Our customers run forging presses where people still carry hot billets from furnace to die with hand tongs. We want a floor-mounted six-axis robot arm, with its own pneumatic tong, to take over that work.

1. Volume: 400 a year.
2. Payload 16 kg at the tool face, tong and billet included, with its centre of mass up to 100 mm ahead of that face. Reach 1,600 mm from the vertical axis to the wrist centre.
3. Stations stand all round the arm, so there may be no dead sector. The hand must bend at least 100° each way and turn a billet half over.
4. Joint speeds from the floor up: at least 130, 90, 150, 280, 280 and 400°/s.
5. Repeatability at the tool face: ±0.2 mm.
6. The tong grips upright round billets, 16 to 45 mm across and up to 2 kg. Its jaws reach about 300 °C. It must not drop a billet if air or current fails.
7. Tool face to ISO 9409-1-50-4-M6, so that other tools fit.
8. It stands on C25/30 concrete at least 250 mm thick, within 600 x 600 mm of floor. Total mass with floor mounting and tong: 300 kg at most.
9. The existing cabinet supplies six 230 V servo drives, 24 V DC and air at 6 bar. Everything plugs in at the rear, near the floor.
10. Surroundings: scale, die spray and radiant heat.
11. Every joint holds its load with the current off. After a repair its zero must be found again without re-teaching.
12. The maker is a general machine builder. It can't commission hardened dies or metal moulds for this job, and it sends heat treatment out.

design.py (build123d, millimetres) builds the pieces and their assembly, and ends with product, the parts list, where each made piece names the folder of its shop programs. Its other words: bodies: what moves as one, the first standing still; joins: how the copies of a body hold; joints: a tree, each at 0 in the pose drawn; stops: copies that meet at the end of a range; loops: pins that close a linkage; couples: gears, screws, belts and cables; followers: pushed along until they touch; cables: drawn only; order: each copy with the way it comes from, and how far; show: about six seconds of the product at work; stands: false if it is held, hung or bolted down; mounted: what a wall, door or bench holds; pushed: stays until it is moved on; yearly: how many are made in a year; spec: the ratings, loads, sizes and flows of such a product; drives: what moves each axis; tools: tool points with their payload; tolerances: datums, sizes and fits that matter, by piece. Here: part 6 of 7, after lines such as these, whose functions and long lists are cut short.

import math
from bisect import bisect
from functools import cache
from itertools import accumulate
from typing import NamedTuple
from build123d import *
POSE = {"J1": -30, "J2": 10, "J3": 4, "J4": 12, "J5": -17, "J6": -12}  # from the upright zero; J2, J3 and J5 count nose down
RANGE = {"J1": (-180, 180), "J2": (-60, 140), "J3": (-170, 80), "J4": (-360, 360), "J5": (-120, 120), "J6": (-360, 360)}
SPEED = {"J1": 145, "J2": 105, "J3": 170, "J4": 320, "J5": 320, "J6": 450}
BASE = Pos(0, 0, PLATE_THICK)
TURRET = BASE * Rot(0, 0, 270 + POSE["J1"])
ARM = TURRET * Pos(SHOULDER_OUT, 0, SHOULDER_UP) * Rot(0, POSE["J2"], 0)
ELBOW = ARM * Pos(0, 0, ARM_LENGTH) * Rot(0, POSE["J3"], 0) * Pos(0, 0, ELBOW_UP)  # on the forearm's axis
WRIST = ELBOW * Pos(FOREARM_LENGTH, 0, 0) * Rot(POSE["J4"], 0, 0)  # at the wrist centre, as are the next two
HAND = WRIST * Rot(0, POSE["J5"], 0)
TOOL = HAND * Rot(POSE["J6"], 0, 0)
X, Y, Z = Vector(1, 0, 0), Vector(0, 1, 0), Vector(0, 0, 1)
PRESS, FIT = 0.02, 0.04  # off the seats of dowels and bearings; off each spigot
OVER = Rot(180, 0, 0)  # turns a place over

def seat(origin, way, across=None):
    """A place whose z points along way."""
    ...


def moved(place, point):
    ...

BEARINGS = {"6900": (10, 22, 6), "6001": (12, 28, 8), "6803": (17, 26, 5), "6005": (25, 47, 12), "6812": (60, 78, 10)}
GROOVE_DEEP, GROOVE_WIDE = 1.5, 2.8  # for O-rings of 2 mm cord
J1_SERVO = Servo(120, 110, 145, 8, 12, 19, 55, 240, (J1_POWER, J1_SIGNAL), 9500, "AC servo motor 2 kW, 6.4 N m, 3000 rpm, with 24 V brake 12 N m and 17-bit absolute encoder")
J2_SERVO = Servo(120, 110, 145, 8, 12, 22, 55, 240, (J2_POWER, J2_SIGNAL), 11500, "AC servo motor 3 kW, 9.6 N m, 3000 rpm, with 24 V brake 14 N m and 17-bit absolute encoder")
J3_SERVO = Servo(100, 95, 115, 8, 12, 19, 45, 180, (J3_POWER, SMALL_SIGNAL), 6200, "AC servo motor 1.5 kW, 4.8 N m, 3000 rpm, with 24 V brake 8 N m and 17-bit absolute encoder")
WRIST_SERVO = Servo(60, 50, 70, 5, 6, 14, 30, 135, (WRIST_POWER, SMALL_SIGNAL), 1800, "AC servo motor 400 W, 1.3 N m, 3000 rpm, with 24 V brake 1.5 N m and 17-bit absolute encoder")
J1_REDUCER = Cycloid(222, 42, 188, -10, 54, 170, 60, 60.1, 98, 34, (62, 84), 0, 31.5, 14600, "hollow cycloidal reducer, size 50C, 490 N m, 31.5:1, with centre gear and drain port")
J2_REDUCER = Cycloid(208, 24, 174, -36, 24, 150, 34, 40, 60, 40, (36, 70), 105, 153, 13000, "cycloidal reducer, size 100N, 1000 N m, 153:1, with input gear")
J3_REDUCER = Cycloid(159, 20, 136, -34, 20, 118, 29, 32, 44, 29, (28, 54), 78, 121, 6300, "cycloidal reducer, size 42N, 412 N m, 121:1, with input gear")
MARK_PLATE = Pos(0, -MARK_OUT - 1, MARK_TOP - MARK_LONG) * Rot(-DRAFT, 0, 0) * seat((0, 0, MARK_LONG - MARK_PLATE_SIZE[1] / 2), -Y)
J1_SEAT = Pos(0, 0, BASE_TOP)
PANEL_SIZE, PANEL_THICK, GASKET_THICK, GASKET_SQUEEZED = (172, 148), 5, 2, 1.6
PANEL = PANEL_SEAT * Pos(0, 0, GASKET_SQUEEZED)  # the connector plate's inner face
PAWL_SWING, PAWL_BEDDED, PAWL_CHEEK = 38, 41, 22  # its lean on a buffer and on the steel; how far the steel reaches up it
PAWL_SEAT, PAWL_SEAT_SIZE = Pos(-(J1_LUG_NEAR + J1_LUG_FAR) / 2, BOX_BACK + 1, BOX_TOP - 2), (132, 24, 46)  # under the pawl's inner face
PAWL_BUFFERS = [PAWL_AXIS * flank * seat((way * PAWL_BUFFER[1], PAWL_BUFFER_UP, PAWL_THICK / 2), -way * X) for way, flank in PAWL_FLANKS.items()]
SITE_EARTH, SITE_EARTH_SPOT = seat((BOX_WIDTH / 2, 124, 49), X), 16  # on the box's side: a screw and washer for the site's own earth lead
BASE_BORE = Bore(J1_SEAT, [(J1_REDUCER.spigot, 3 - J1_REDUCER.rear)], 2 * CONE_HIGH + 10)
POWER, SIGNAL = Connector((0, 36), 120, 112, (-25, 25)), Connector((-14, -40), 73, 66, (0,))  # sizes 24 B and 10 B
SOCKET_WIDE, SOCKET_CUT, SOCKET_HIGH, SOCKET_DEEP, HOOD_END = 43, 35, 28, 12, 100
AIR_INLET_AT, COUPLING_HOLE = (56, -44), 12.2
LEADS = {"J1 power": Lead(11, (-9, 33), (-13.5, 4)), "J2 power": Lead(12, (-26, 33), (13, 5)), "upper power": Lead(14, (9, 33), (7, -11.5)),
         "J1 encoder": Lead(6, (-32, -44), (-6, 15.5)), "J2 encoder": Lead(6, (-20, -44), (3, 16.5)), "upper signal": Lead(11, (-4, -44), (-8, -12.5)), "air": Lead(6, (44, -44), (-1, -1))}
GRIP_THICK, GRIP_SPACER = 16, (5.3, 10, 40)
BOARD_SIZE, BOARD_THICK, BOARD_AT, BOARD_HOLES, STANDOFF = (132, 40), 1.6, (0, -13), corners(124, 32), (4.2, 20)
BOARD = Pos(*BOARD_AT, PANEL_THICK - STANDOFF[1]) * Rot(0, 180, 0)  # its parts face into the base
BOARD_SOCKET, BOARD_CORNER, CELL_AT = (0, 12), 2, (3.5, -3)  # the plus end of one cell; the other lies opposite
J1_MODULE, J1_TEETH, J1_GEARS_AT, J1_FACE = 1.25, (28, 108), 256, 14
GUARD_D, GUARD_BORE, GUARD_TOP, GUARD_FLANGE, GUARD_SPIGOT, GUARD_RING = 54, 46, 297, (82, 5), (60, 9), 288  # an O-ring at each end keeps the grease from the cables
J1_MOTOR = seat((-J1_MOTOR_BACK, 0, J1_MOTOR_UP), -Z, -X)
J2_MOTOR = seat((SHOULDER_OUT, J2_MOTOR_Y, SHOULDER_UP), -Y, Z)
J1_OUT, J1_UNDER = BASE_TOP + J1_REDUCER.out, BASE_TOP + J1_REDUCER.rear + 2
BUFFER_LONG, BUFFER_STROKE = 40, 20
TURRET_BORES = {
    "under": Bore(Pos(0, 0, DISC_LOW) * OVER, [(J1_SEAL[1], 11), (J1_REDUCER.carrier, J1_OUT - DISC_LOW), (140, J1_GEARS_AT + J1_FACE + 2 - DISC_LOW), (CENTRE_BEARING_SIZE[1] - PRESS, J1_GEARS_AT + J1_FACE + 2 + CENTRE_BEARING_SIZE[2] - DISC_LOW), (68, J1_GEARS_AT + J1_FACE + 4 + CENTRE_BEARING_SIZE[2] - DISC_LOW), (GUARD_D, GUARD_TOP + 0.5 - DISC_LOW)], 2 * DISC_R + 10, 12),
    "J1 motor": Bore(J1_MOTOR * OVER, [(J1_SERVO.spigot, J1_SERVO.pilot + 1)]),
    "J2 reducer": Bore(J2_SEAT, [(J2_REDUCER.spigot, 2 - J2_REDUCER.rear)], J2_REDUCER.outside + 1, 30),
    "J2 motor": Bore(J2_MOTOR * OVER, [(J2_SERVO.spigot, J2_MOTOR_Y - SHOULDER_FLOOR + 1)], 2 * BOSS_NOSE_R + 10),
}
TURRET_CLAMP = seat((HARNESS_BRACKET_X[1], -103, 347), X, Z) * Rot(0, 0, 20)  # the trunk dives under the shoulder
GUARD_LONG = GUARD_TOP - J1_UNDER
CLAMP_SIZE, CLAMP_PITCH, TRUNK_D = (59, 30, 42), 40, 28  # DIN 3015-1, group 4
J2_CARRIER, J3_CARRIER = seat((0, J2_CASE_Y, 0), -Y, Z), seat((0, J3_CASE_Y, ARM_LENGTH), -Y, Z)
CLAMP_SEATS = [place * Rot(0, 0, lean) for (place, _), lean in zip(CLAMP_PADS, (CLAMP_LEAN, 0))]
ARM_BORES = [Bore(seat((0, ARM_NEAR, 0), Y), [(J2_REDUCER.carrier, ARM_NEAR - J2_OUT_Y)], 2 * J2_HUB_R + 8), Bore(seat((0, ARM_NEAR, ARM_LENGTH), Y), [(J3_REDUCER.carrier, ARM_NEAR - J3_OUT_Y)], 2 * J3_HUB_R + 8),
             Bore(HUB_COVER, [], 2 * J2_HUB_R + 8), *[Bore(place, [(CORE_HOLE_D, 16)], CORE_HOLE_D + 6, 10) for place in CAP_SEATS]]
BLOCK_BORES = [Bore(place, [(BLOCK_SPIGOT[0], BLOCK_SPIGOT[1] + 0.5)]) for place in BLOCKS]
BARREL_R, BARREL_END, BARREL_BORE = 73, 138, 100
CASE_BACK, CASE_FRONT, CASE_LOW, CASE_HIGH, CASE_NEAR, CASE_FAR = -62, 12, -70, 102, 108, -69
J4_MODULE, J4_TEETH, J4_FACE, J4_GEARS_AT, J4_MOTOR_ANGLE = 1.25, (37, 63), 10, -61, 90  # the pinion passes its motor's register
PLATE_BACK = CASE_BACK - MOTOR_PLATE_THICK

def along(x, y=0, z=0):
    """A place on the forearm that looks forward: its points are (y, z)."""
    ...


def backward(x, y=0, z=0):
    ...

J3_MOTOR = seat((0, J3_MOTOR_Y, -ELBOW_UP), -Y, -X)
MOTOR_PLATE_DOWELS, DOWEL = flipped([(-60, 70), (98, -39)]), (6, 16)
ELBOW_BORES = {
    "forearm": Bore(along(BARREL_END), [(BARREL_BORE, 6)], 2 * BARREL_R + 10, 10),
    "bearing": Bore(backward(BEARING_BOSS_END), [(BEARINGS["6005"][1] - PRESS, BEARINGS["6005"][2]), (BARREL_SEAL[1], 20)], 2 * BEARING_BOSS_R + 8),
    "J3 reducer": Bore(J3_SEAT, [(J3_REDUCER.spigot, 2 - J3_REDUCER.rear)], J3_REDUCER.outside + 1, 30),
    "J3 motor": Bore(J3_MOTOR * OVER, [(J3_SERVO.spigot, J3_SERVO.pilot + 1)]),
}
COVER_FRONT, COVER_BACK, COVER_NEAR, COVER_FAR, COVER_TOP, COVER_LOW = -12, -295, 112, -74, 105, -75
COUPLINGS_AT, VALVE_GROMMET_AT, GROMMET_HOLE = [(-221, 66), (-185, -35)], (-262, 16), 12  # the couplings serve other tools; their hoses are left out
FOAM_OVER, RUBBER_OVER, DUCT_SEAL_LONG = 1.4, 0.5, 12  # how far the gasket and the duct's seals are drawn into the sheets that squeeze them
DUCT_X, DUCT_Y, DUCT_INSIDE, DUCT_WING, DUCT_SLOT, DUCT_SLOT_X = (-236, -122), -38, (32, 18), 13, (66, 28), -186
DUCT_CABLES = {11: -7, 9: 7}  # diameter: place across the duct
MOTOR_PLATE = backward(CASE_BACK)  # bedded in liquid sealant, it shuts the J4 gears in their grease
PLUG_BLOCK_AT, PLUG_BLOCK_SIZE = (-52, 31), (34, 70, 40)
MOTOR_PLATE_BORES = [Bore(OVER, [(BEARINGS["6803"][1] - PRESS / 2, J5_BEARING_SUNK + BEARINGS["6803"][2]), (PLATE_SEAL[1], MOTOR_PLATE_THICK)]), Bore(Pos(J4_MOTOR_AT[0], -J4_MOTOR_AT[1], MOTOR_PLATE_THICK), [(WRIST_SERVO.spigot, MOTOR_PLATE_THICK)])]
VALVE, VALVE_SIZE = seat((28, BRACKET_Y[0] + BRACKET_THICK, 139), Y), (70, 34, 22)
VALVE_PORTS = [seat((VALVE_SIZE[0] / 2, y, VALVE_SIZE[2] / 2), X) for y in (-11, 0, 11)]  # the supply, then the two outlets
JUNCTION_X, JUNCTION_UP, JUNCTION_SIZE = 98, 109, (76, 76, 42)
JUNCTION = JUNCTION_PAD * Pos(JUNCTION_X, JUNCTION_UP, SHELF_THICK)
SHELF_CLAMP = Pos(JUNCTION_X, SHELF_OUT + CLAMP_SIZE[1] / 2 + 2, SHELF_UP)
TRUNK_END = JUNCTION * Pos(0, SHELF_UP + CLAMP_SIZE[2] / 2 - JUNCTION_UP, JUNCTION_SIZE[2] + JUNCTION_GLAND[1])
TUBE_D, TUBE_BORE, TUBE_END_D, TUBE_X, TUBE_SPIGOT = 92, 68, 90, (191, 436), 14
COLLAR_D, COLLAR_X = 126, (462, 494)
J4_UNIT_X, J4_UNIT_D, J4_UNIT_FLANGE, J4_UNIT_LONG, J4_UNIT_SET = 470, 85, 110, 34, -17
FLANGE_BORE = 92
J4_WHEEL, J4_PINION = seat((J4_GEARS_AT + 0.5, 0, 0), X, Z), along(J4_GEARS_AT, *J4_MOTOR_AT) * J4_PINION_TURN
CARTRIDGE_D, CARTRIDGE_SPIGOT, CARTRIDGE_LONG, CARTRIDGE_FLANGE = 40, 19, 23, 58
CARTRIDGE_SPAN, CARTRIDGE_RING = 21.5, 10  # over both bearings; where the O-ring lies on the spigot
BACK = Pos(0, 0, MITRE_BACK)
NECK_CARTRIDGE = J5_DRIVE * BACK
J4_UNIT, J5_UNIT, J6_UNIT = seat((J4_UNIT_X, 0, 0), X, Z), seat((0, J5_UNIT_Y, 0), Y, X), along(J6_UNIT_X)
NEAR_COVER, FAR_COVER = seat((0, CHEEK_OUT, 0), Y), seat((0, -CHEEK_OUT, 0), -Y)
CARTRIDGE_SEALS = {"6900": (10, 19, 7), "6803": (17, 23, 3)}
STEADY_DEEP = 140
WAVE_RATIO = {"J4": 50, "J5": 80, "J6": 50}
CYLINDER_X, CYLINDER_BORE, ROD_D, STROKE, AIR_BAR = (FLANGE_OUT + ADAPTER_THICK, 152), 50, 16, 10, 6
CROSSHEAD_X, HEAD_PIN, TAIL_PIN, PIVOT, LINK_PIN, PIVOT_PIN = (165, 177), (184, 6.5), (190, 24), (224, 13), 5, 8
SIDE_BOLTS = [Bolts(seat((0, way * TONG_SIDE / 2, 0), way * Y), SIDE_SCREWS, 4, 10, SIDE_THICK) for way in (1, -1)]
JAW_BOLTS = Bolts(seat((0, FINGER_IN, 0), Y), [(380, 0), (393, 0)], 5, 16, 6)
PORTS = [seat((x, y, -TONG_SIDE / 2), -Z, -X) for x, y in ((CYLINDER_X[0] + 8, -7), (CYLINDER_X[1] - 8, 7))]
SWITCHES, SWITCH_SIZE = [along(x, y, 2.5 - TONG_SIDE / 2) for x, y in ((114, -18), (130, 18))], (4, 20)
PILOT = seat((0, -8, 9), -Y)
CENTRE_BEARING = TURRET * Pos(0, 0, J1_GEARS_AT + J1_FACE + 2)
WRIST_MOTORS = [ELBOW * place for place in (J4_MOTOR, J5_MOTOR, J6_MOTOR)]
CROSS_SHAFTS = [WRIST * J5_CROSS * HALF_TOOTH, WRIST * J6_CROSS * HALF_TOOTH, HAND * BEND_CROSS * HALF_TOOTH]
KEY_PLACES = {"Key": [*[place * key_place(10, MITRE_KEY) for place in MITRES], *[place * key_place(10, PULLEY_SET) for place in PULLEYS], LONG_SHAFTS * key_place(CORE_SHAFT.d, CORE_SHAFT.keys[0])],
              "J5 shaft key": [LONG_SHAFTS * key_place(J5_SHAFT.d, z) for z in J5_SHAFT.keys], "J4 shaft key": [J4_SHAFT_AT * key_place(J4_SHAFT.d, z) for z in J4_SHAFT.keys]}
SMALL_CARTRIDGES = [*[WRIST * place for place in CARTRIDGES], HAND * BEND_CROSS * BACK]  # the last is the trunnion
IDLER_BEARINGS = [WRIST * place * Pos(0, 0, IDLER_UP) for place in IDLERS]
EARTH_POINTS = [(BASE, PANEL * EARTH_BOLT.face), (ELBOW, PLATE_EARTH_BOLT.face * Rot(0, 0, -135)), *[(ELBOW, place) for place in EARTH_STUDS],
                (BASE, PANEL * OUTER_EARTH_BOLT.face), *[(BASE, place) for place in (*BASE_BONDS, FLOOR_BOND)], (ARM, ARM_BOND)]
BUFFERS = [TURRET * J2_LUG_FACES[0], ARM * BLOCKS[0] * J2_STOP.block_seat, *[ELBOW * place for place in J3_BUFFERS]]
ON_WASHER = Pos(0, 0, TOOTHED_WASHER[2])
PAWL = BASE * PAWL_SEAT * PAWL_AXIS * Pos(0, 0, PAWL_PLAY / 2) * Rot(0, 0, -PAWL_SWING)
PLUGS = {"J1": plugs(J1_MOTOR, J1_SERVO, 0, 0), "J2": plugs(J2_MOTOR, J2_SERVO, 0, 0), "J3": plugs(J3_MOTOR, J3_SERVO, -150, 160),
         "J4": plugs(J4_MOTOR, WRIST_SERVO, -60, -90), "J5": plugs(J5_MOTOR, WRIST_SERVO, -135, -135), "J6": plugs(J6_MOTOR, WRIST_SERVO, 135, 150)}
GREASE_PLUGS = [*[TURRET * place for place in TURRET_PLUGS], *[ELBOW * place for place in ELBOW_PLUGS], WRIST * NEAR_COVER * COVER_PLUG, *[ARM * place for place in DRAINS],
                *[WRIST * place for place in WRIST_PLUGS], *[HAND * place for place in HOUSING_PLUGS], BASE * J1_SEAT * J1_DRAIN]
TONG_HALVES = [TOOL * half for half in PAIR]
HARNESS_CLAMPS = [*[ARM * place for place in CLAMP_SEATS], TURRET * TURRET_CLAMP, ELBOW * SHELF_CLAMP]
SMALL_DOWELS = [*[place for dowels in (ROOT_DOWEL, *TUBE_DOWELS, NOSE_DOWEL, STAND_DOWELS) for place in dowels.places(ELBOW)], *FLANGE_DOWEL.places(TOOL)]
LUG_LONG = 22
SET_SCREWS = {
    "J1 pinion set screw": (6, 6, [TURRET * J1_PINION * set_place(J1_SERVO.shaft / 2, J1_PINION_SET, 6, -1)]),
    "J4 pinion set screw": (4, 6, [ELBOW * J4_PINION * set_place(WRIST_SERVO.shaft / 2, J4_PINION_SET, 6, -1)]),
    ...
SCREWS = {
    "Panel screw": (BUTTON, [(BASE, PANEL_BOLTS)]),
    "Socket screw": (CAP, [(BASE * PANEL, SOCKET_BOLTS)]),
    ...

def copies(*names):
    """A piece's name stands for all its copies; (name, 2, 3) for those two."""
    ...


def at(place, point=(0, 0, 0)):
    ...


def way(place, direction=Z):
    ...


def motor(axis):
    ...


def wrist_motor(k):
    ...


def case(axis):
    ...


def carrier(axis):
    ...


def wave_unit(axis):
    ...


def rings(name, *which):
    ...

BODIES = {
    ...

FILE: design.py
    "near finger": copies(("Tong finger", 1), "Near jaw", ("Jaw lock washer", 1, 2), "Near jaw screw"),
    "far finger": copies(("Tong finger", 2), "Far jaw", ("Jaw lock washer", 3, 4), "Far jaw screw"),
}


def pressed(into, *names):
    return [[copy, copies(into)[0], "press"] for copy in copies(*names)]


# On ground shafts and on the trunnion, "press" is a bearing's push fit (js6); the reed switches clamp in their slots by a screw of their own
JOINS = [*pressed("Floor plate", "Foot dowel"), *pressed("Connector plate", "Standoff"), *pressed("Turret", "J1 seal", "Centre bearing outer ring"), *pressed("J1 centre gear", "Centre bearing inner ring"), *pressed("Lower arm", "Core cap"),
         *pressed("Base", "Pawl seat dowel"), ["Zero mark-1", "Base-1", "glue"], *[[copy, "Cable duct-1", "glue"] for copy in copies("Duct grommet", "Duct plug")], *[[copy, "Rear panel-1", "glue"] for copy in copies("Rear gasket", "Seam strip")],
         *pressed("Elbow housing", "J4 bearing outer ring", "Motor plate dowel"), *pressed("J4 shaft", "J4 bearing inner ring"), *pressed("Motor plate", "J5 bearing outer ring"), ["Snap ring-1", "Motor plate-1", "snap"], *pressed("Motor cover", ("Clinch nut", 1, 2, 3, 4)), *pressed("Rear panel", ("Clinch nut", 5, 6, 7, 8)),
         *pressed("Guard tube", "Cable seal"), *pressed("Elbow housing", "Barrel seal", ("Small dowel", 1)), *pressed("J4 wheel", "Wheel seal"), *pressed("Motor plate", "Plate seal", ("Small dowel", 5, 6)),
         *pressed("Forearm tube", ("Small dowel", 2, 3)), *pressed("J4 housing", ("Small dowel", 4)), *pressed("Motor cover", ("Earth stud", 1)), *pressed("Rear panel", ("Earth stud", 2)),
         *pressed("J5 shaft", "Bush", "Steady bush", "Core seal", "Neck bearing inner ring", "J5 bearing inner ring"), *pressed("Neck cartridge", "Neck bearing outer ring", "Neck seal"), *pressed("Wrist body", "Tilt bearing outer ring"), *pressed("Trunnion", "Tilt bearing inner ring", ("Small bearing outer ring", 7, 8), ("Cartridge seal", 4)),
         *[join for k in (1, 2) for join in pressed(("Eccentric", k), ("Idler bearing inner ring", k))], *[join for k in (1, 2, 3) for join in pressed(("Cartridge", k), ("Small bearing outer ring", 2 * k - 1, 2 * k), ("Cartridge seal", k))],
         *[join for shaft, k in ((("Cross shaft", 1), 1), (("Cross shaft", 2), 2), ("Core shaft", 3), (("Cross shaft", 3), 4)) for join in pressed(shaft, ("Small bearing inner ring", 2 * k - 1, 2 * k))],
         *pressed("Tool flange", ("Small dowel", 7)), *pressed("Tong adapter", "Flange dowel"), *pressed("Cylinder body", "Cylinder switch"), *[join for k in (1, 2) for join in pressed(("Tong cheek", k), "Pivot pin")], *[join for k in (1, 2, 3, 4) for join in pressed(("Tong link", k), ("Link pin", 1, 2) if k < 3 else ("Link pin", 3, 4))]]


def hinge(name, on, place, direction=Z, moves=None):
    limits = {"range": [end - POSE[name] for end in RANGE[name]]} if name in RANGE else {}
    return {"name": name, "type": "hinge", "on": on, "moves": moves or name, "at": at(place), "axis": way(place, direction), **limits}

JOINTS = [
    hinge("J1", "base", TURRET * J1_SEAT, Z, "turret"), hinge("J2", "turret", ARM * J2_CARRIER, -Z, "lower arm"), hinge("J3", "lower arm", ARM * J3_CARRIER, -Z, "forearm"),
    hinge("J4", "forearm", ELBOW * J4_UNIT, Z, "wrist"), hinge("J5", "wrist", WRIST, Y, "hand"), hinge("J6", "hand", HAND * J6_UNIT, Z, "tool"),
    hinge("J1 gear", "turret", CENTRE_BEARING), hinge("J1 rotor", "turret", TURRET * J1_MOTOR, -Z), hinge("J2 rotor", "turret", TURRET * J2_MOTOR, -Z), hinge("J3 rotor", "forearm", ELBOW * J3_MOTOR, -Z),
    hinge("J4 shaft", "forearm", ELBOW * J4_WHEEL), hinge("J4 rotor", "forearm", WRIST_MOTORS[0]),
    hinge("J5 input", "wrist", WRIST * J5_UNIT), hinge("J5 cross shaft", "wrist", CROSS_SHAFTS[0] * BACK), hinge("J5 shaft", "wrist", WRIST * NECK_CARTRIDGE), hinge("J5 rotor", "forearm", WRIST_MOTORS[1]),
    hinge("J6 input", "hand", HAND * J6_UNIT), hinge("bend shaft", "hand", CROSS_SHAFTS[2] * BACK), hinge("J6 cross shaft", "wrist", CROSS_SHAFTS[1] * BACK), hinge("core shaft", "wrist", SMALL_CARTRIDGES[2]),
    hinge("J5 idler", "wrist", IDLER_BEARINGS[0]), hinge("J6 idler", "wrist", IDLER_BEARINGS[1]),
    {**hinge("J1 stop", "base", PAWL), "range": [0, 2 * PAWL_SWING]},
    {"name": "grip", "type": "slide", "on": "tool", "moves": "rod", "at": at(TOOL, (CYLINDER_X[1], 0, 0)), "axis": way(TOOL, X), "range": [-STROKE, 0]},
    *[hinge(f"{side} {part}", on, half * Pos(pin)) for side, half in zip(("near", "far"), TONG_HALVES) for part, on, pin in (("link", "rod", HEAD_PIN), ("finger", "tool", PIVOT))],
]


def couple(follows, drive, follower, driver, **how):
    return {"follows": follows, "drive": drive, "between": copies(follower, driver), **how}


# J4 also turns the J5 and J6 shafts, and J5 the J6 train, once for each of its own turns; the controller makes up for it, and these ratios leave it out
COUPLES = [
    couple("J1 gear", "J1", "J1 centre gear", "J1 reducer carrier", ratio=-J1_REDUCER.ratio, unit=True), couple("J1 rotor", "J1 gear", "J1 pinion", "J1 centre gear", ratio=-J1_TEETH[1] / J1_TEETH[0]),
    couple("J2 rotor", "J2", "J2 input gear", ("J2 crank", 1), ratio=J2_REDUCER.ratio, unit=True),
    couple("J3 rotor", "J3", "J3 input gear", ("J3 crank", 1), ratio=-J3_REDUCER.ratio, unit=True),
    couple("J4 shaft", "J4", "J4 wave generator", "J4 flexspline", ratio=-WAVE_RATIO["J4"], unit=True), couple("J4 rotor", "J4 shaft", "J4 pinion", "J4 wheel", ratio=-J4_TEETH[1] / J4_TEETH[0]),
    couple("J5 input", "J5", "J5 wave generator", "J5 flexspline", ratio=-WAVE_RATIO["J5"], unit=True), couple("J5 cross shaft", "J5 input", ("Pulley", 1), ("Pulley", 4), belt="J5 belt-1"),
    couple("J5 shaft", "J5 cross shaft", "Neck mitre gear", ("Mitre gear", 1), ratio=-1), couple("J5 rotor", "J5 shaft", "Motor pulley", "Shaft pulley", belt="Motor belt-1"),
    couple("J6 input", "J6", "J6 wave generator", "J6 flexspline", ratio=-WAVE_RATIO["J6"], unit=True), couple("bend shaft", "J6 input", ("Mitre gear", 3), ("Mitre gear", 5), ratio=-1),
    couple("J6 cross shaft", "bend shaft", ("Pulley", 2), ("Pulley", 3), belt="J6 belt-1"), couple("core shaft", "J6 cross shaft", ("Mitre gear", 4), ("Mitre gear", 2), ratio=-1),
    *[couple(f"{axis} idler", f"{axis} cross shaft", ("Idler bearing outer ring", k), ("Pulley", k), belt=f"{axis} belt-1", crossed=True) for k, axis in ((1, "J5"), (2, "J6"))],
]


def drive(axis, stator, rotor, rated, peak, **more):
    return {"joint": axis, "by": copies(stator, rotor), "rated": rated, "peak": peak, "speed": SPEED[axis], "brake": True, **more}


THRUST = round(AIR_BAR / 10 * math.pi * CYLINDER_BORE ** 2 / 4)
# The J6 motor turns with J4 as well as with J5
DRIVES = [drive("J1", "J1 stator", "J1 rotor", 490, 1200), drive("J2", "J2 stator", "J2 rotor", 1000, 2000), drive("J3", "J3 stator", "J3 rotor", 400, 1000),
          drive("J4", ("Wrist stator", 1), ("Wrist rotor", 1), 51, 127), drive("J5", ("Wrist stator", 2), ("Wrist rotor", 2), 44, 96, **{"with": "J4"}), drive("J6", ("Wrist stator", 3), ("Wrist rotor", 3), 21, 44, **{"with": "J5"}),
          {"joint": "grip", "by": copies("Cylinder body", "Piston rod"), "rated": THRUST, "peak": THRUST, "speed": 100}]


def put(*names, side=None, by=0):
    """side: a place whose z points the way that it comes from."""
    return {"put": [copy for name in names for copy in ([name] if name[0] == "@" else copies(name))], **({"from": way(side), "travel": by} if side else {})}


def group(name, *steps):
    return {"group": name, "steps": list(steps)}


def one_by_one(step):
    return [{**step, "put": [copy]} for copy in step["put"]]


def screw_in(name):
    link, bolts = SCREWS[name][1][0]
    return put(name, side=link * bolts.face, by=bolts.length + 5)


def set_screw_in(name, k=1):
    return put((name, k), side=SET_SCREWS[name][2][k - 1], by=12)


def plug_in(k):
    return put(("Grease plug", k), side=GREASE_PLUGS[k - 1], by=15)


def key_in(k, name="Key"):
    return put((name, k), side=KEY_PLACES[name][k - 1], by=4)


def dowel_in(*which):
    return put(("Small dowel", *which), side=SMALL_DOWELS[which[0] - 1], by=10)


def earth_on(k, fastener):
    link, place = EARTH_POINTS[k - 1]
    return [put(name, side=link * place, by=12) for name in (("Toothed washer", k), ("Earth lug", k), fastener)]


def buffer_on(buffer, k):
    return [put(buffer, side=BUFFERS[k - 1], by=5), put(("Buffer screw", k), side=BUFFERS[k - 1], by=BUFFER_LONG + 12)]


def belt_set(name, *pulleys):
    """On the bench the belt is opened out round its two loose pulleys; the three then slide onto their shafts together."""
    return group(name, put(*pulleys), {"put": copies(name), "in_place": "opened"})


def seals_in(place, seal, ring):
    """A cartridge takes its lip seal and its O-ring."""
    return [put(seal, side=place * OVER, by=25), put(("Cartridge O-ring", ring), side=place * OVER, by=15)]


def shaft_in(shaft, side, bearing):
    """The shaft comes with its first bearing on it, which goes into the cartridge by its outer ring. With the shaft's end on the anvil, a sleeve then presses both rings of the second home."""
    return [put(f"@{shaft}", side=side, by=50), put(*bearing, side=side * OVER, by=30)]


def cross_unit(name, housing, k, cartridge):
    place = CROSS_SHAFTS[k - 1]
    return [group(f"{name} shaft", put(("Cross shaft", k)), put(*rings("Small bearing", 2 * cartridge), side=place, by=35)),
            group(name, put(housing), *seals_in(place, ("Cartridge seal", cartridge), cartridge), *shaft_in(f"{name} shaft", place, rings("Small bearing", 2 * cartridge - 1)), put(("Shim pack", k), side=place * OVER, by=20),
                  key_in(k), put(("Mitre gear", k), side=place * OVER, by=20), set_screw_in("Mitre set screw", k), key_in(k + 5))]


def geared_motor(axis, place, ring):
    return group(f"{axis} motor", put(*motor(axis), f"{axis} rotor"), put(ring, side=place, by=60), put(f"{axis} input gear", side=place, by=60), screw_in(f"{axis} input screw"))


def reducer(axis, place):
    return group(f"{axis} reducer", put(*case(axis), *carrier(axis)), put(f"{axis} case O-ring", side=place * OVER, by=40), put(f"{axis} carrier O-ring", side=place, by=10))


UP, DOWN, AHEAD, ASTERN = BASE, BASE * OVER, ELBOW * along(0), ELBOW * backward(0)
NEAR, FAR, INSIDE = ELBOW * seat((0, 0, 0), Y), ELBOW * seat((0, 0, 0), -Y), BASE * PANEL * OVER
ORDER = [
    put("Floor plate"), put("Anchor stud", side=UP, by=60), put(("Washer", 1, 2), side=UP, by=40), put("Anchor nut", side=UP, by=40), put("Anchor thread-locked screw", side=UP, by=60), put("Foot dowel", side=UP, by=20),
    group("turret", put("Turret"), *buffer_on(("J2 buffer", 1), 1), put(*rings("Centre bearing"), side=DOWN, by=60), put("J1 seal", side=DOWN, by=20)),
    group("guard tube", put("Guard tube"), put("Spigot O-ring", side=UP, by=GUARD_LONG), put("Guard O-ring", side=UP, by=20), put("Cable seal", side=UP, by=25)),
    group("foot", put("Base"), put("Pawl seat", side=UP, by=20), screw_in("Pawl seat screw"), put("Pawl seat dowel", side=UP, by=65),
          *[put(("J1 buffer", k), side=BASE * PAWL_SEAT * place, by=15) for k, place in enumerate(PAWL_BUFFERS, 1)], put("Stop pawl", side=PAWL, by=20), put("Pawl screw", side=PAWL, by=40),
          put(*case("J1"), *carrier("J1"), "J1 centre gear", side=UP, by=30), screw_in("J1 case screw"), plug_in(15), put("@turret", side=UP, by=60), screw_in("J1 carrier screw"), put("@guard tube", side=DOWN, by=320), screw_in("Guard screw")),
    put("@foot", side=UP, by=30), *one_by_one(put(("Washer", 3, 4, 5, 6), side=UP, by=20)), *one_by_one(put("Foot bolt", side=UP, by=40)),
    put("Harness bracket", side=FAR, by=20), screw_in("Harness bracket screw"), put(("Harness clamp", 3), side=HARNESS_CLAMPS[2], by=10), put(("Clamp screw", 5, 6), side=HARNESS_CLAMPS[2], by=45),
    group("J1 motor", put(*motor("J1"), "J1 rotor"), put(("Motor O-ring", 1), side=DOWN, by=60), put("J1 pinion", side=DOWN, by=60), set_screw_in("J1 pinion set screw")),
    put("@J1 motor", side=UP, by=100), screw_in("J1 motor screw"), plug_in(1), plug_in(2),
    reducer("J2", FAR), put("@J2 reducer", side=FAR, by=60), screw_in("J2 case screw"),
    geared_motor("J2", FAR, ("Motor O-ring", 2)), put("@J2 motor", side=NEAR, by=130), screw_in("J2 motor screw"),
    put("Round plug", "Round encoder plug", side=TURRET * PLUGS["J1"][0], by=25), put("Elbow plug", "Elbow encoder plug", side=UP, by=25),
    group("lower arm", put("Lower arm"), put(("Grease plug", 7, 8, 9, 10), side=FAR, by=15), put("J2 stop block", "J3 stop block", side=NEAR, by=20), put("Block screw", side=NEAR, by=55), *buffer_on(("J2 buffer", 2), 2),
          *earth_on(9, ("Bond screw", 4)), put(("Core cap", 1), side=NEAR, by=20), put(("Core cap", 2, 3), side=FAR, by=20), put(("Harness clamp", 1, 2), side=FAR, by=20), put(("Clamp screw", 1, 2, 3, 4), side=FAR, by=45)),
    put("@lower arm", side=FAR, by=60), screw_in("J2 carrier screw"), put("Hub cover", side=FAR, by=20), screw_in("Hub cover screw"),
    reducer("J3", FAR), geared_motor("J3", FAR, "J3 motor O-ring"),
    group("elbow", put("Elbow housing"), *buffer_on(("J3 buffer", 1), 3), *buffer_on(("J3 buffer", 2), 4), dowel_in(1), put("Motor plate dowel", side=ASTERN, by=20), put("@J3 reducer", side=FAR, by=60), screw_in("J3 case screw"), put("@J3 motor", side=NEAR, by=220), screw_in("J3 motor screw"), put("J3 plug", ("Encoder plug", 1), side=ASTERN, by=15), plug_in(3), plug_in(5)),
    put("@elbow", side=NEAR, by=60), screw_in("J3 carrier screw"),
    group("forearm", put("Forearm tube"), dowel_in(2), dowel_in(3), put("Forearm root", side=ASTERN, by=30), screw_in("Rear tube screw"), put("Forearm nose", side=AHEAD, by=30), screw_in("Front tube screw")),
    put("@forearm", side=AHEAD, by=20), *one_by_one(put("Root screw", side=AHEAD, by=70)),
    group("J5 shaft", put("J5 shaft"), put(("Steady bush", 1), side=ASTERN, by=STEADY_DEEP + 5), put(("Steady bush", 2), side=AHEAD, by=STEADY_DEEP + 5), put("Bush", side=ASTERN, by=15), put("Core seal", side=AHEAD, by=10),
          put(*rings("Neck bearing", 2), side=AHEAD, by=45)),
    group("neck", put("Neck cartridge"), *seals_in(ASTERN, "Neck seal", 5), *shaft_in("J5 shaft", ASTERN, rings("Neck bearing", 1)), put("Neck shim pack", side=AHEAD, by=25), key_in(2, "J5 shaft key"), put("Neck mitre gear", side=AHEAD, by=25),
          set_screw_in("J5 shaft set screw", 1), put("Neck collar", side=ASTERN, by=660), set_screw_in("J5 shaft set screw", 2)),
    group("core shaft", put("Core shaft"), put(*rings("Small bearing", 5), side=AHEAD, by=35)),
    group("core", put(("Cartridge", 3)), *seals_in(AHEAD, ("Cartridge seal", 3), 3), *shaft_in("core shaft", ASTERN, rings("Small bearing", 6)), put(("Shim pack", 4), side=ASTERN, by=780), key_in(4), put(("Mitre gear", 4), side=ASTERN, by=780),
          set_screw_in("Mitre set screw", 4), put("Core collar", side=AHEAD, by=20), set_screw_in("Core shaft set screw", 1)),
    *cross_unit("J5 cross", ("Cartridge", 1), 1, 1), *cross_unit("J6 cross", ("Cartridge", 2), 2, 2), *cross_unit("trunnion", "Trunnion", 3, 4),
    *[group(f"idler {k}", put(("Eccentric", k)), put(*rings("Idler bearing", k), side=place, by=15)) for k, place in enumerate(IDLER_BEARINGS, 1)],
    group("J6 unit", put(*wave_unit("J6")), put("J6 case O-ring", ("Shim pack", 5), side=HAND * backward(0), by=35), key_in(5), put(("Mitre gear", 5), side=HAND * backward(0), by=20), set_screw_in("Mitre set screw", 5)),
    group("flange", put("Tool flange"), dowel_in(7)), belt_set("J5 belt", ("Pulley", 1, 4)), belt_set("J6 belt", ("Pulley", 2, 3)), belt_set("Motor belt", "Motor pulley", "Shaft pulley"),
    group("J4 shaft", put("J4 shaft"), key_in(2, "J4 shaft key")), group("J4 wheel", put("J4 wheel"), put("Wheel seal", side=ASTERN, by=10)),
    group("hand", put("Tilting housing"), plug_in(13), plug_in(14), put("@J6 unit", side=HAND * along(0), by=80), screw_in("J6 case screw"), put("@flange", side=HAND * along(0), by=20), screw_in("Flange screw")),
    group("wrist", put("Wrist body"), put("@neck", side=ASTERN, by=110), screw_in("Neck cartridge screw"), put("@core", side=AHEAD, by=930), put("Shaft cap", side=AHEAD, by=140), screw_in("Core cartridge screw"), put("@J5 cross", side=WRIST * FAR_COVER, by=60), screw_in("J5 cartridge screw"), put("@J6 cross", side=WRIST * NEAR_COVER, by=60), screw_in("J6 cartridge screw"),
          put("@hand", side=AHEAD, by=120), put(*wave_unit("J5"), side=WRIST * FAR_COVER, by=50), screw_in("J5 case screw"), screw_in("J5 output screw"), put("@trunnion", side=WRIST * NEAR_COVER, by=60), screw_in("Trunnion screw"), put(*rings("Tilt bearing"), side=WRIST * NEAR_COVER, by=40),
          key_in(9), put("@J5 belt", side=WRIST * FAR_COVER, by=30), put("@J6 belt", side=WRIST * NEAR_COVER, by=30), *[set_screw_in("Pulley set screw", k) for k in (1, 2, 3, 4)], put("@idler 1", side=WRIST * FAR_COVER, by=25), screw_in("J5 idler screw"), put("@idler 2", side=WRIST * NEAR_COVER, by=25), screw_in("J6 idler screw"),
          put("J5 belt cover", side=WRIST * FAR_COVER, by=40), screw_in("J5 belt cover screw"), put("J6 belt cover", side=WRIST * NEAR_COVER, by=30), screw_in("J6 belt cover screw"), plug_in(6), plug_in(11), plug_in(12),
          put(*wave_unit("J4"), side=ASTERN, by=640), screw_in("J4 output screw"), put("J4 housing", side=ASTERN, by=620), screw_in("J4 case screw"), dowel_in(4), put("@J4 shaft", side=ASTERN, by=600), set_screw_in("J4 shaft set screw", 2)),
    put("@wrist", side=AHEAD, by=600), *one_by_one(put("Nose screw", side=ASTERN, by=50)), put("Barrel seal", side=ASTERN, by=100), put(*rings("J4 bearing"), side=ASTERN, by=100), key_in(1, "J4 shaft key"), put("@J4 wheel", side=ASTERN, by=90), put(("J4 shaft set screw", 1), side=ELBOW, by=100), plug_in(4),
    group("J4 motor", put(*wrist_motor(1)), put("J4 pinion", side=AHEAD, by=25), set_screw_in("J4 pinion set screw")),
    group("motor plate", put("Motor plate"), put("Plate seal", side=AHEAD, by=15), put(*rings("J5 bearing"), side=AHEAD, by=15), put("Snap ring", side=AHEAD, by=15), dowel_in(5, 6), *earth_on(2, "Plate earth screw")),
    put("@motor plate", side=ASTERN, by=60), screw_in("Motor plate screw"), put("J4 motor O-ring", side=ASTERN, by=10), put("@J4 motor", side=ASTERN, by=40), screw_in("J4 motor screw"), key_in(1, "J5 shaft key"), key_in(10),
    group("J5 motor", put(*wrist_motor(2)), put("J5 motor stand", side=AHEAD, by=45), screw_in("J5 motor screw"), put("@Motor belt", side=AHEAD, by=30), set_screw_in("Key set screw", 1)),
    group("J6 motor", put(*wrist_motor(3)), put("Coupling", side=AHEAD, by=20), set_screw_in("Key set screw", 2)),
    put("@J5 motor", side=ASTERN, by=50), set_screw_in("J5 shaft set screw", 3), screw_in("Stand screw"), put("J6 motor stand", side=ASTERN, by=200), put("@J6 motor", side=ASTERN, by=60), screw_in("J6 motor screw"), set_screw_in("Core shaft set screw", 2),
    put("Plug block", side=ASTERN, by=20), screw_in("Plug block screw"), put(("Wrist plug", 1), ("Encoder plug", 2), side=NEAR, by=10), put(("Wrist plug", 2, 3), ("Encoder plug", 3, 4), side=ELBOW * OVER, by=10),
    group("rear panel", put("Rear panel"), put("Rear gasket", side=AHEAD, by=30), put("Seam strip", side=AHEAD, by=240), put(("Clinch nut", 5, 6), side=FAR, by=10), put(("Clinch nut", 7, 8), side=NEAR, by=10), put("Spare gland", side=ASTERN, by=15), put("Gland nut", side=AHEAD, by=12),
          put(("Earth stud", 2), side=ASTERN, by=15), *earth_on(4, ("Earth nut", 2))),
    group("motor cover", put("Motor cover"), put(("Clinch nut", 1, 2, 3, 4), side=ELBOW * OVER, by=10), put("Slot grommet", side=ELBOW, by=10), put("Round grommet", side=NEAR, by=10), put("Cable duct", side=ELBOW, by=20), screw_in("Duct thread-locked screw"),
          put("Duct grommet", side=AHEAD, by=15), put("Duct plug", side=ASTERN, by=15), put(("Air coupling", 1, 2), side=NEAR, by=15), put(("Air coupling nut", 1, 2), side=FAR, by=10),
          put(("Earth stud", 1), side=FAR, by=15), *earth_on(3, ("Earth nut", 1))),
    put("@motor cover", side=ASTERN, by=300), put("@rear panel", side=ASTERN, by=260), screw_in("Near cover screw"), screw_in("Far cover screw"), screw_in("Floor screw"),
    put("Valve bracket", side=ELBOW, by=20), screw_in("Bracket thread-locked screw"), put("Valve", side=NEAR, by=60), screw_in("Valve screw"),
    put("Junction bracket", side=FAR, by=20), screw_in("Junction bracket screw"), put("Junction box", side=FAR, by=20), put("Junction screw", side=FAR, by=50), put(("Harness clamp", 4), side=ELBOW, by=20), put(("Clamp screw", 7, 8), side=ELBOW, by=45),
    group("linkage", put("Cylinder body", "Piston rod"), put("Cylinder switch", side=TOOL * along(0), by=45), put("Check valve", "Flow valve", side=TOOL * OVER, by=10), put("Crosshead", side=TOOL * along(0), by=15), put(("Tong link", 2, 3), side=TOOL * OVER, by=15), put(("Link pin", 1, 2, 3, 4), side=TOOL, by=25), put("Tong finger", side=TOOL, by=25), put(("Tong link", 1, 4), side=TOOL, by=15),
          put("Pivot sleeve", side=TOOL, by=25), put("Pivot pin", side=TOOL, by=40), put(("Tong cheek", 2), side=TOOL * OVER, by=60), put(("Tong cheek", 1), side=TOOL, by=30)),
    group("adapter", put("Tong adapter"), put("Flange dowel", side=TOOL * backward(0), by=20)), put("@adapter", side=TOOL * along(0), by=20), screw_in("Adapter screw"), put("@linkage", side=TOOL * along(0), by=20), screw_in("Tie screw"),
    put(("Side plate", 1), side=TOOL * SIDE_BOLTS[0].face, by=10), screw_in("Near plate thread-locked screw"), put(("Side plate", 2), side=TOOL * SIDE_BOLTS[1].face, by=10), screw_in("Far plate thread-locked screw"),
    put("Near jaw", side=TOOL, by=40), put(("Jaw lock washer", 1, 2), side=TONG_HALVES[0] * JAW_BOLTS.face, by=12), screw_in("Near jaw screw"),
    put("Far jaw", side=TOOL, by=40), put(("Jaw lock washer", 3, 4), side=TONG_HALVES[1] * JAW_BOLTS.face, by=12), screw_in("Far jaw screw"),
    group("connector plate", put("Connector plate"), put("Standoff", side=BASE * PANEL, by=25), put("Socket", "Hood", side=BASE * PANEL, by=20), put("Power socket", "Power hood", side=BASE * PANEL, by=20), screw_in("Socket screw"), put(("Air coupling", 3), side=BASE * PANEL, by=15), put(("Air coupling nut", 3), side=INSIDE, by=10),
          *earth_on(1, ("Earth screw", 1)), *earth_on(5, ("Earth screw", 2)), put("Battery board", side=INSIDE, by=10), screw_in("Board screw"), put("Grip spacer", side=INSIDE, by=10), put("Cable grip", "Signal grip", side=INSIDE, by=10), screw_in("Grip screw")),
    put("Panel gasket", side=BASE * PANEL, by=10), put("@connector plate", side=BASE * PANEL, by=70), screw_in("Panel screw"),
    *[step for k in (1, 2, 3) for step in earth_on(k + 5, ("Bond screw", k))], *[put(copy, side=BASE * SITE_EARTH, by=12) for copy in (("Toothed washer", 10), ("Bond screw", 5))],
    put("Zero mark", side=BASE * MARK_PLATE, by=10),
]

FRAMES = {"base": BASE, "turret": TURRET, "lower arm": ARM, "forearm": ELBOW, "wrist": WRIST, "tool": TOOL}


def on(body, *points):
    """Points of a cable's way, in that link's frame; a place in their stead gives its direction too."""
    return [(body, FRAMES[body] * p if isinstance(p, Location) else moved(FRAMES[body], p)) for p in points]


def cable(d, finish, *legs):
    stations = [station for leg in legs for station in leg]
    spots = [p.position if isinstance(p, Location) else p for _, p in stations]
    chords = [(b - a).normalized() for a, b in zip(spots, spots[1:])]
    ways = [(a + b).normalized() for a, b in zip([chords[0], *chords], [*chords, chords[-1]])]
    return {"d": d, "finish": finish, "through": [[body, list(spot), way(p) if isinstance(p, Location) else list(w)] for (body, p), spot, w in zip(stations, spots, ways)]}


def into(place):
    return place * OVER


def into_plug(axis, m, k):
    return into(PLUGS[axis][k] * m.plugs[k].outlet)


def behind_panel(x, y, deep=SOCKET_DEEP - PANEL_THICK):
    """Looking into the base; unless deep says otherwise, from the back of a socket."""
    return PANEL * Pos(x, y, -deep) * OVER


def through_j1(name, loop, *onward, start=None, finish=None):
    """From its socket through the grip, round a free loop in the base, up the guard tube and through the seal."""
    lead = LEADS[name]
    in_grip = [behind_panel(*lead.grip, GRIP_SPACER[2] + deep) for deep in (0, GRIP_THICK)]
    return cable(lead.d, finish or RUBBER, on("base", start or behind_panel(*lead.grip), *in_grip, *loop), on("turret", Pos(*lead.seal, J1_UNDER), Pos(*lead.seal, GUARD_TOP), *onward))


def in_trunk(up, forward):
    """The trunk's mouth, ahead of the clamp on the turret."""
    return TURRET_CLAMP * seat((up, -CLAMP_SIZE[1] / 2 - 6, CLAMP_SIZE[2] / 2 + forward), Y)


def block_pin(y, z):
    return backward(PLATE_BACK - PLUG_BLOCK_SIZE[2], y, z)


def junction_port(side, y, z):
    return seat((JUNCTION.position.X + side * JUNCTION_SIZE[0] / 2, y, z), side * X)


def in_duct(d):
    """Through the grommet in the duct's mouth."""
    return [backward(DUCT_X[1] - deep, DUCT_Y + DUCT_CABLES[d], COVER_TOP + DUCT_INSIDE[1] / 2) for deep in (0, DUCT_SEAL_LONG)]


def lug_end(k):
    return EARTH_POINTS[k - 1][1] * ON_WASHER * seat((LUG_LONG, 0, 2.5), X)


# The loop of hoses and switch leads from the elbow to the tong has slack for one turn of J4 and J6 together.
# It runs in a sleeve of silicone-coated glass fibre, 13 inside, with a steel tie at each end
HOSE_WAY = [Vector(p) for p in ((158, -30, 100), (200, -48, 64), (310, -68, 10), (400, -48, -66), (436, -28, -104), (484, -4, -160), (545, 0, -204), (590, 0, -210), (635, 0, -204), (678, 0, -188), (720, 0, -164), (798, 10, -92))]
SLEEVE_WAY = [Plane(p, (after - before).cross(Z), after - before).location for before, p, after in zip(HOSE_WAY, HOSE_WAY[1:], HOSE_WAY[2:])]
SLEEVE_D, SLEEVE_END = 20, seat((46, 0, -80), X + 0.56 * Z, -Y)  # its end is on the tool


def tie(place, radius=SLEEVE_D / 2 + 1.3, tail=9, body="forearm", finish="stainless steel"):
    return cable(2.4, finish, on(body, *[place * Rot(0, 0, turn) * seat((radius, 0, 0), Y) for turn in range(0, 361, 90)], place * seat((radius, tail, 0), Y)))


VALVE_IN, *VALVE_OUT = [VALVE * place * Pos(0, 0, 3) for place in VALVE_PORTS]
VALVE_GROMMET = seat((VALVE_GROMMET_AT[0], COVER_NEAR, VALVE_GROMMET_AT[1]), -Y)
CLAMP_WAYS = [place * seat((0, end * CLAMP_SIZE[1] / 2, CLAMP_SIZE[2] / 2), Y) for place in CLAMP_SEATS for end in (-1, 1)]
BOARD_PLUG = PANEL * BOARD * Pos(*BOARD_SOCKET, BOARD_THICK + 9)
RUBBER, PALE, EARTH_GREEN = "black rubber", "#c9c6ba plastic", "#9bb52a plastic"

# Supply rails, all from the control cabinet. Through the power socket:
#   motor power, 3 x 230 V from one servo drive an axis; the cabinet's breakers guard them, and its stop circuit opens the drives' contactor and drops the brakes
#     J1 11 A (33 A peak): 70 A poles and plug, 4 x 2.5 mm2        J2 16 A (45 A peak): 70 A poles and plug, 4 x 4 mm2
#     J3 8 A (24 A peak): 40 A poles, 30 A plug, 4 x 1.5 mm2       J4 to J6 2.8 A (8.4 A peak) each: 10 A poles, 16 A block, 14 A plugs, 4 x 0.75 mm2
#   brakes, 24 V 4 A from the cabinet's brake relays, on twelve 10 A poles: one pair of 0.5 mm2 in each motor's power cable
#   protective earth, 4 mm2: to a lug on the connector plate, and by straps from there to the base and on to the floor plate; by a core that leaves the trunk to the lower arm;
#     to the junction box's terminal; to each motor's frame in its power cable, and so over their bare seats to turret and elbow; from the plug block to the motor plate, the motor cover and the rear panel
# Through the signal socket, on 34 of its 42 poles:
#   all six encoders, 5 V 1.2 A and RS-485 from each drive's feedback input, each with its screen
#   tong, 24 V 0.5 A from the cabinet's I/O: one output for the valve, two inputs for the reed switches
# Encoder backup, 3.6 V 0.6 mA from the battery board: behind the signal socket its two leads are spliced to the third pair of all six encoders' cables.
# Air, 6 bar: from the coupling on the connector plate to the valve.
# J1 and J2 have their own cables. Upper power and upper signal serve J3 to J6 and the tong; from the turret to the junction box they and the air hose share a sleeve, the trunk.
# The trunk has 0.7 m free round the shoulder and as much round the elbow, so that it bends on 3.5 diameters or more through the ranges of J2 and J3.
# Through J1 all are torsion cables for +-360 degrees a metre, with 0.55 m or more free between the grip and the seal.
CABLES = [
    through_j1("J1 power", [(55, 36, 110), (105, -34, 33), (33, -70, 25), (-1, -1, 102)], (-11, 37, 377), (-50, 86, 385), (-120, 88, 345), (-200, 60, 332), (-282, 18, 380), (-281, 3, 438), into_plug("J1", J1_SERVO, 0)),
    through_j1("J1 encoder", [(-38, 38, 60), (-85, -26, 43), (-26, -73, 20), (-1, -19, 96)], (-3, 43, 360), (-46, 96, 376), (-120, 98, 340), (-205, 68, 328), (-285, 26, 383), (-290, 12, 455), (-262, 6, 515), into_plug("J1", J1_SERVO, 1)),
    through_j1("J2 power", [(72, 27, 125), (106, -33, 50), (44, -82, 34), (-6, -54, 108)], (16, 26, 420), (22, 84, 510), into_plug("J2", J2_SERVO, 0)),
    through_j1("J2 encoder", [(-48, 35, 53), (-93, -20, 42), (-35, -86, 25), (11, -31, 96)], (4, 46, 420), (22, 160, 500), into_plug("J2", J2_SERVO, 1)),
    through_j1("upper power", [(37, 20, 123), (62, -36, 43), (10, -65, 15), (-58, -44, 53)], (9, -34, 347), in_trunk(0, 5.5)),
    through_j1("upper signal", [(-70, 12, 79), (-97, -66, 20), (-24, -102, 27), (-3, -19, 115)], (-6, -44, 350), in_trunk(0, -7)),
    through_j1("air", [(-81, 49, 86), (-112, -20, 59), (-43, -98, 41), (-4, -28, 118)], (0, -25, 359), in_trunk(9, -2), start=behind_panel(*AIR_INLET_AT, 4), finish=PALE),
    cable(TRUNK_D, RUBBER, on("turret", in_trunk(0, 0), in_trunk(0, 0) * Pos(0, 0, CLAMP_SIZE[1] + 6), (27, -199, 303), (84, -245, 290), (153, -261, 311), (207, -247, 367), (229, -215, 466)), on("lower arm", (22, -221, 234), *CLAMP_WAYS, (-21, -194, 645)),
          on("forearm", (-125, -255, -83), (-136, -310, -18), (-92, -343, 42), (-16, -331, 80), (62, -248, 91), SHELF_CLAMP * seat((0, -CLAMP_SIZE[1] / 2, CLAMP_SIZE[2] / 2), Y), into(TRUNK_END))),
    cable(11, RUBBER, on("forearm", junction_port(-1, -81, 118), (-30, -68, 120), *in_duct(11), (-202, -43, 91), (-195, -50, 33), into(block_pin(-52, 24)))),
    cable(9, RUBBER, on("forearm", junction_port(-1, -67, 118), (-30, -54, 120), *in_duct(9), (-201, -32, 100), (-200, -38, 44), into(block_pin(-41, 33)))),
    cable(9, RUBBER, on("forearm", junction_port(1, -66, 90), (194, -30, 84), (168, 39, 78), (100, 66, 72), (31, 102, 78), (-7, 124, 40), (-20, 118, -23), (-69, 130, -65), into_plug("J3", J3_SERVO, 0))),
    cable(6, RUBBER, on("forearm", junction_port(1, -66, 101), (186, -32, 96), (164, 36, 87), (100, 66, 80), (30, 103, 86), (-16, 122, 44), (-28, 124, -16), (-58, 146, -76), into_plug("J3", J3_SERVO, 1))),

    cable(7, RUBBER, on("forearm", block_pin(-62, 60), (-200, -60, 62), (-246, -10, 76), (-212, 50, 84), into_plug("J4", WRIST_SERVO, 0))),
    cable(5, RUBBER, on("forearm", block_pin(-64, 50), (-206, -62, 52), (-250, -6, 60), into_plug("J4", WRIST_SERVO, 1))),
    cable(7, RUBBER, on("forearm", block_pin(-40, 1), (-160, -40, -26), (-194, 9, -52), into_plug("J5", WRIST_SERVO, 0))),
    cable(5, RUBBER, on("forearm", block_pin(-40, 12), (-200, -38, -14), (-240, 0, -42), into_plug("J5", WRIST_SERVO, 1))),
    cable(7, RUBBER, on("forearm", block_pin(-50, 1), (-160, -50, -28), into_plug("J6", WRIST_SERVO, 0))),
    cable(5, RUBBER, on("forearm", block_pin(-50, 12), (-196, -50, -22), into_plug("J6", WRIST_SERVO, 1))),
    cable(6, "#b9b9b4 plastic", on("forearm", VALVE * seat((-VALVE_SIZE[0] / 2 - 53, -2, VALVE_SIZE[2] / 2), -X), (-96, 20, 146), (-96, 91, 131), (-118, 126, 85), (-150, 128, 44), (-201, 142, 20), (-247, 148, 14), VALVE_GROMMET, (-265, 62, 40), (-262, -20, 43), (-190, -64, 40), into(block_pin(-64, 40)))),
    cable(6, PALE, on("forearm", VALVE_IN, (134, -29, 144), (153, -37, 139), (162, -56, 134), (155, -74, 131), into(junction_port(1, -82, 130)))),
    cable(SLEEVE_D, "#a8452e plastic", on("forearm", *SLEEVE_WAY), on("tool", SLEEVE_END)),
    *[cable(6, PALE, on("forearm", port, (126, -35 + 6 * k, 128 - 8 * k), SLEEVE_WAY[0] * Pos(3 - 6 * k, 0))) for k, port in enumerate(VALVE_OUT)],
    *[cable(6, PALE, on("tool", SLEEVE_END * Pos(3 - 6 * k, 0), into(port * seat((8, 0, 9), X)))) for k, port in enumerate(PORTS)],
    cable(4, PALE, on("tool", PORTS[1] * PILOT, seat((150, -28, -41), -Y), seat((135, -43, -41), -X), seat((120, -28, -41), Y), into(PORTS[0] * PILOT))),
    *[cable(2.5, "grey plastic", on("forearm", junction_port(1, -85 + 5 * k, 80), SLEEVE_WAY[0] * Pos(2 - 4 * k, 4.4))) for k in (0, 1)],
    *[cable(2.5, "grey plastic", on("tool", SLEEVE_END * Pos(2 - 4 * k, 4.4), (place.position.X - 12, place.position.Y, -52), seat(place.position + Vector(1, 0, -2), Z))) for k, place in enumerate(SWITCHES)],
    *[cable(1.6, colour, on("base", BOARD_PLUG * Pos(x, 0), PANEL * seat((4 - x, -20, -42), -Y), into(behind_panel(9 - x, -39)))) for colour, x in (("red plastic", -1.3), ("black plastic", 1.3))],
    cable(4, EARTH_GREEN, on("base", lug_end(1), (-15, 148, 105), (-26, 129, 109), (-40, 122, 120), (-47, 132, 133), into(behind_panel(48, 40)))),
    cable(4, EARTH_GREEN, on("base", lug_end(5), seat((-122, 166, 41), -Z), into(lug_end(6)))),
    cable(4, EARTH_GREEN, on("base", lug_end(7), seat((-6, 177.5, 7), Y), into(lug_end(8)))),
    cable(4, EARTH_GREEN, on("lower arm", lug_end(9), seat((-27, -198, 450), Z + 0.3 * X))),
    cable(3, EARTH_GREEN, on("forearm", lug_end(2), (-98, -60, -36), (-131, -61, -22), into(block_pin(-62, 0)))),
    cable(3, EARTH_GREEN, on("forearm", lug_end(3), into(block_pin(-64, 16)))),
    cable(3, EARTH_GREEN, on("forearm", lug_end(4), (-270, -46, 20), (-200, -60, 10), into(block_pin(-62, 8)))),
    *[cable(d, RUBBER, on("base", connector.place * Pos(x, 0, HOOD_END), *points)) for d, connector, x, points in (
        (17, POWER, POWER.glands[0], ((42, 365, 70), (90, 470, -6), (213, 540, -11), (420, 604, -11))),
        (14, POWER, POWER.glands[1], ((-12, 380, 76), (50, 500, -8), (192, 580, -13), (404, 646, -13))),
        (14, SIGNAL, 0, ((18, 352, 31), (70, 484, -13), (203, 560, -13), (412, 625, -13))))],
    tie(SLEEVE_WAY[0] * Pos(0, 0, 4)), tie(SLEEVE_END * Pos(0, 0, -4), body="tool"), tie(Plane((-283, 21, 381), z_dir=(-1, -1, 2)).location, 10, body="turret", finish="black plastic"),
]


def fitted(place, d, depth, size="H7", **more):
    """A seat, by a point of its skin."""
    return {"at": at(place, (d / 2, 0, -depth)), "size": size, "ra": 1.6, **more}


def step(b, k=0, size="H7", **more):
    """That step of a bore. A bearing's seat is drawn at the middle of its band."""
    top, (d, depth) = b.steps[k - 1][1] if k else 0, b.steps[k]
    return fitted(b.face, d, (top + depth) / 2, size, **more)


def on_axis(d, z, size, **more):
    """A spigot or a bore of a turned piece."""
    return fitted(Rot(0, 0, 90), d, -z, size, **more)


def level(place, point):
    """A face that sets how deep a mitre gear stands."""
    return {"at": at(place, point), "place": GEAR_DEPTH}


def toleranced(*features, face=None, general="ISO 2768-mK"):
    """With a point of the face that the piece seats on, that face and the first feature are the datums."""
    return {"general": general, "features": list(features), **({"datums": [face, features[0]["at"]]} if face else {})}


def cartridge_limits(number, spigot, *more):
    (_, outside, wide), land = BEARINGS[number], CARTRIDGE_SEALS[number][1]
    seats = [on_axis(outside - PRESS / 2, z, "JS6", position=TRUE) for z in (wide / 2, CARTRIDGE_SPAN - wide / 2)]
    return toleranced(on_axis(CARTRIDGE_D - FIT, 5, "js6"), *seats, on_axis(land, CARTRIDGE_SPAN / 2, "H8"), on_axis(CARTRIDGE_D - 2 * GROOVE_DEEP, CARTRIDGE_RING, "h9"), level(Location(), (0, (outside + land) / 4, wide)), *more, face=[0, 25, spigot])


GEAR_CENTRES = 0.06  # position of the seats that set a spur pair's centres; its backlash takes 0.22
GEAR_DEPTH, TRUE = 0.05, 0.04  # with the bearing's and the gear's own limits, two such depths stay within the shims; position of a turned seat to its spigot
TOLERANCES = {
    "Base": toleranced(step(BASE_BORE)),
    "Turret": toleranced(step(TURRET_BORES["under"], 3, "JS7"), step(TURRET_BORES["under"], 0, "H8"), step(TURRET_BORES["under"], 1), step(TURRET_BORES["under"], 5, "H8"), step(TURRET_BORES["J1 motor"], position=GEAR_CENTRES), step(TURRET_BORES["J2 reducer"]), step(TURRET_BORES["J2 motor"]), face=[0, 77, J1_OUT]),
    "Lower arm": toleranced(*[step(b) for b in ARM_BORES[:2]], *[step(b, 0, "H8") for b in BLOCK_BORES]),
    "Elbow housing": toleranced(step(ELBOW_BORES["bearing"], 0, "JS7"), step(ELBOW_BORES["bearing"], 1, "H8"), step(ELBOW_BORES["forearm"], position=GEAR_CENTRES), step(ELBOW_BORES["J3 reducer"]), step(ELBOW_BORES["J3 motor"]),
                                *[fitted(MOTOR_PLATE * Pos(p), DOWEL[0] - PRESS, 4, position=GEAR_CENTRES) for p in MOTOR_PLATE_DOWELS], face=[CASE_BACK, 20, CASE_LOW + 7]),
    "Motor plate": toleranced(step(MOTOR_PLATE_BORES[0], 0, "JS7"), step(MOTOR_PLATE_BORES[0], 1, "H8"), step(MOTOR_PLATE_BORES[1], position=GEAR_CENTRES), fitted(Pos(MOTOR_PLATE_DOWELS[0]), DOWEL[0] + PRESS, -4, position=GEAR_CENTRES), face=[50, 20, 0]),
    "Forearm root": toleranced(on_axis(BARREL_BORE - FIT, BARREL_END - 2, "js6"), on_axis(TUBE_END_D, TUBE_X[0] + 7, "H7", position=TRUE), face=[0, BARREL_R - 3, BARREL_END]),
    "Forearm tube": toleranced(on_axis(TUBE_END_D - FIT, TUBE_X[0] + 7, "js6"), on_axis(TUBE_END_D - FIT, TUBE_X[1] - 7, "js6", position=0.05), face=[0, 40, TUBE_X[0]]),
    "Forearm nose": toleranced(on_axis(TUBE_END_D, TUBE_X[1] - 7, "H7"), on_axis(FLANGE_BORE, COLLAR_X[0] - 3, "H7", position=TRUE), face=[0, 40, TUBE_X[1]]),
    "J4 housing": toleranced(on_axis(FLANGE_BORE - FIT, COLLAR_X[0] - 2, "js6"), on_axis(J4_UNIT_D, J4_UNIT_X + 8, "H7", position=TRUE), face=[0, COLLAR_D / 2 - 3, COLLAR_X[0]]),
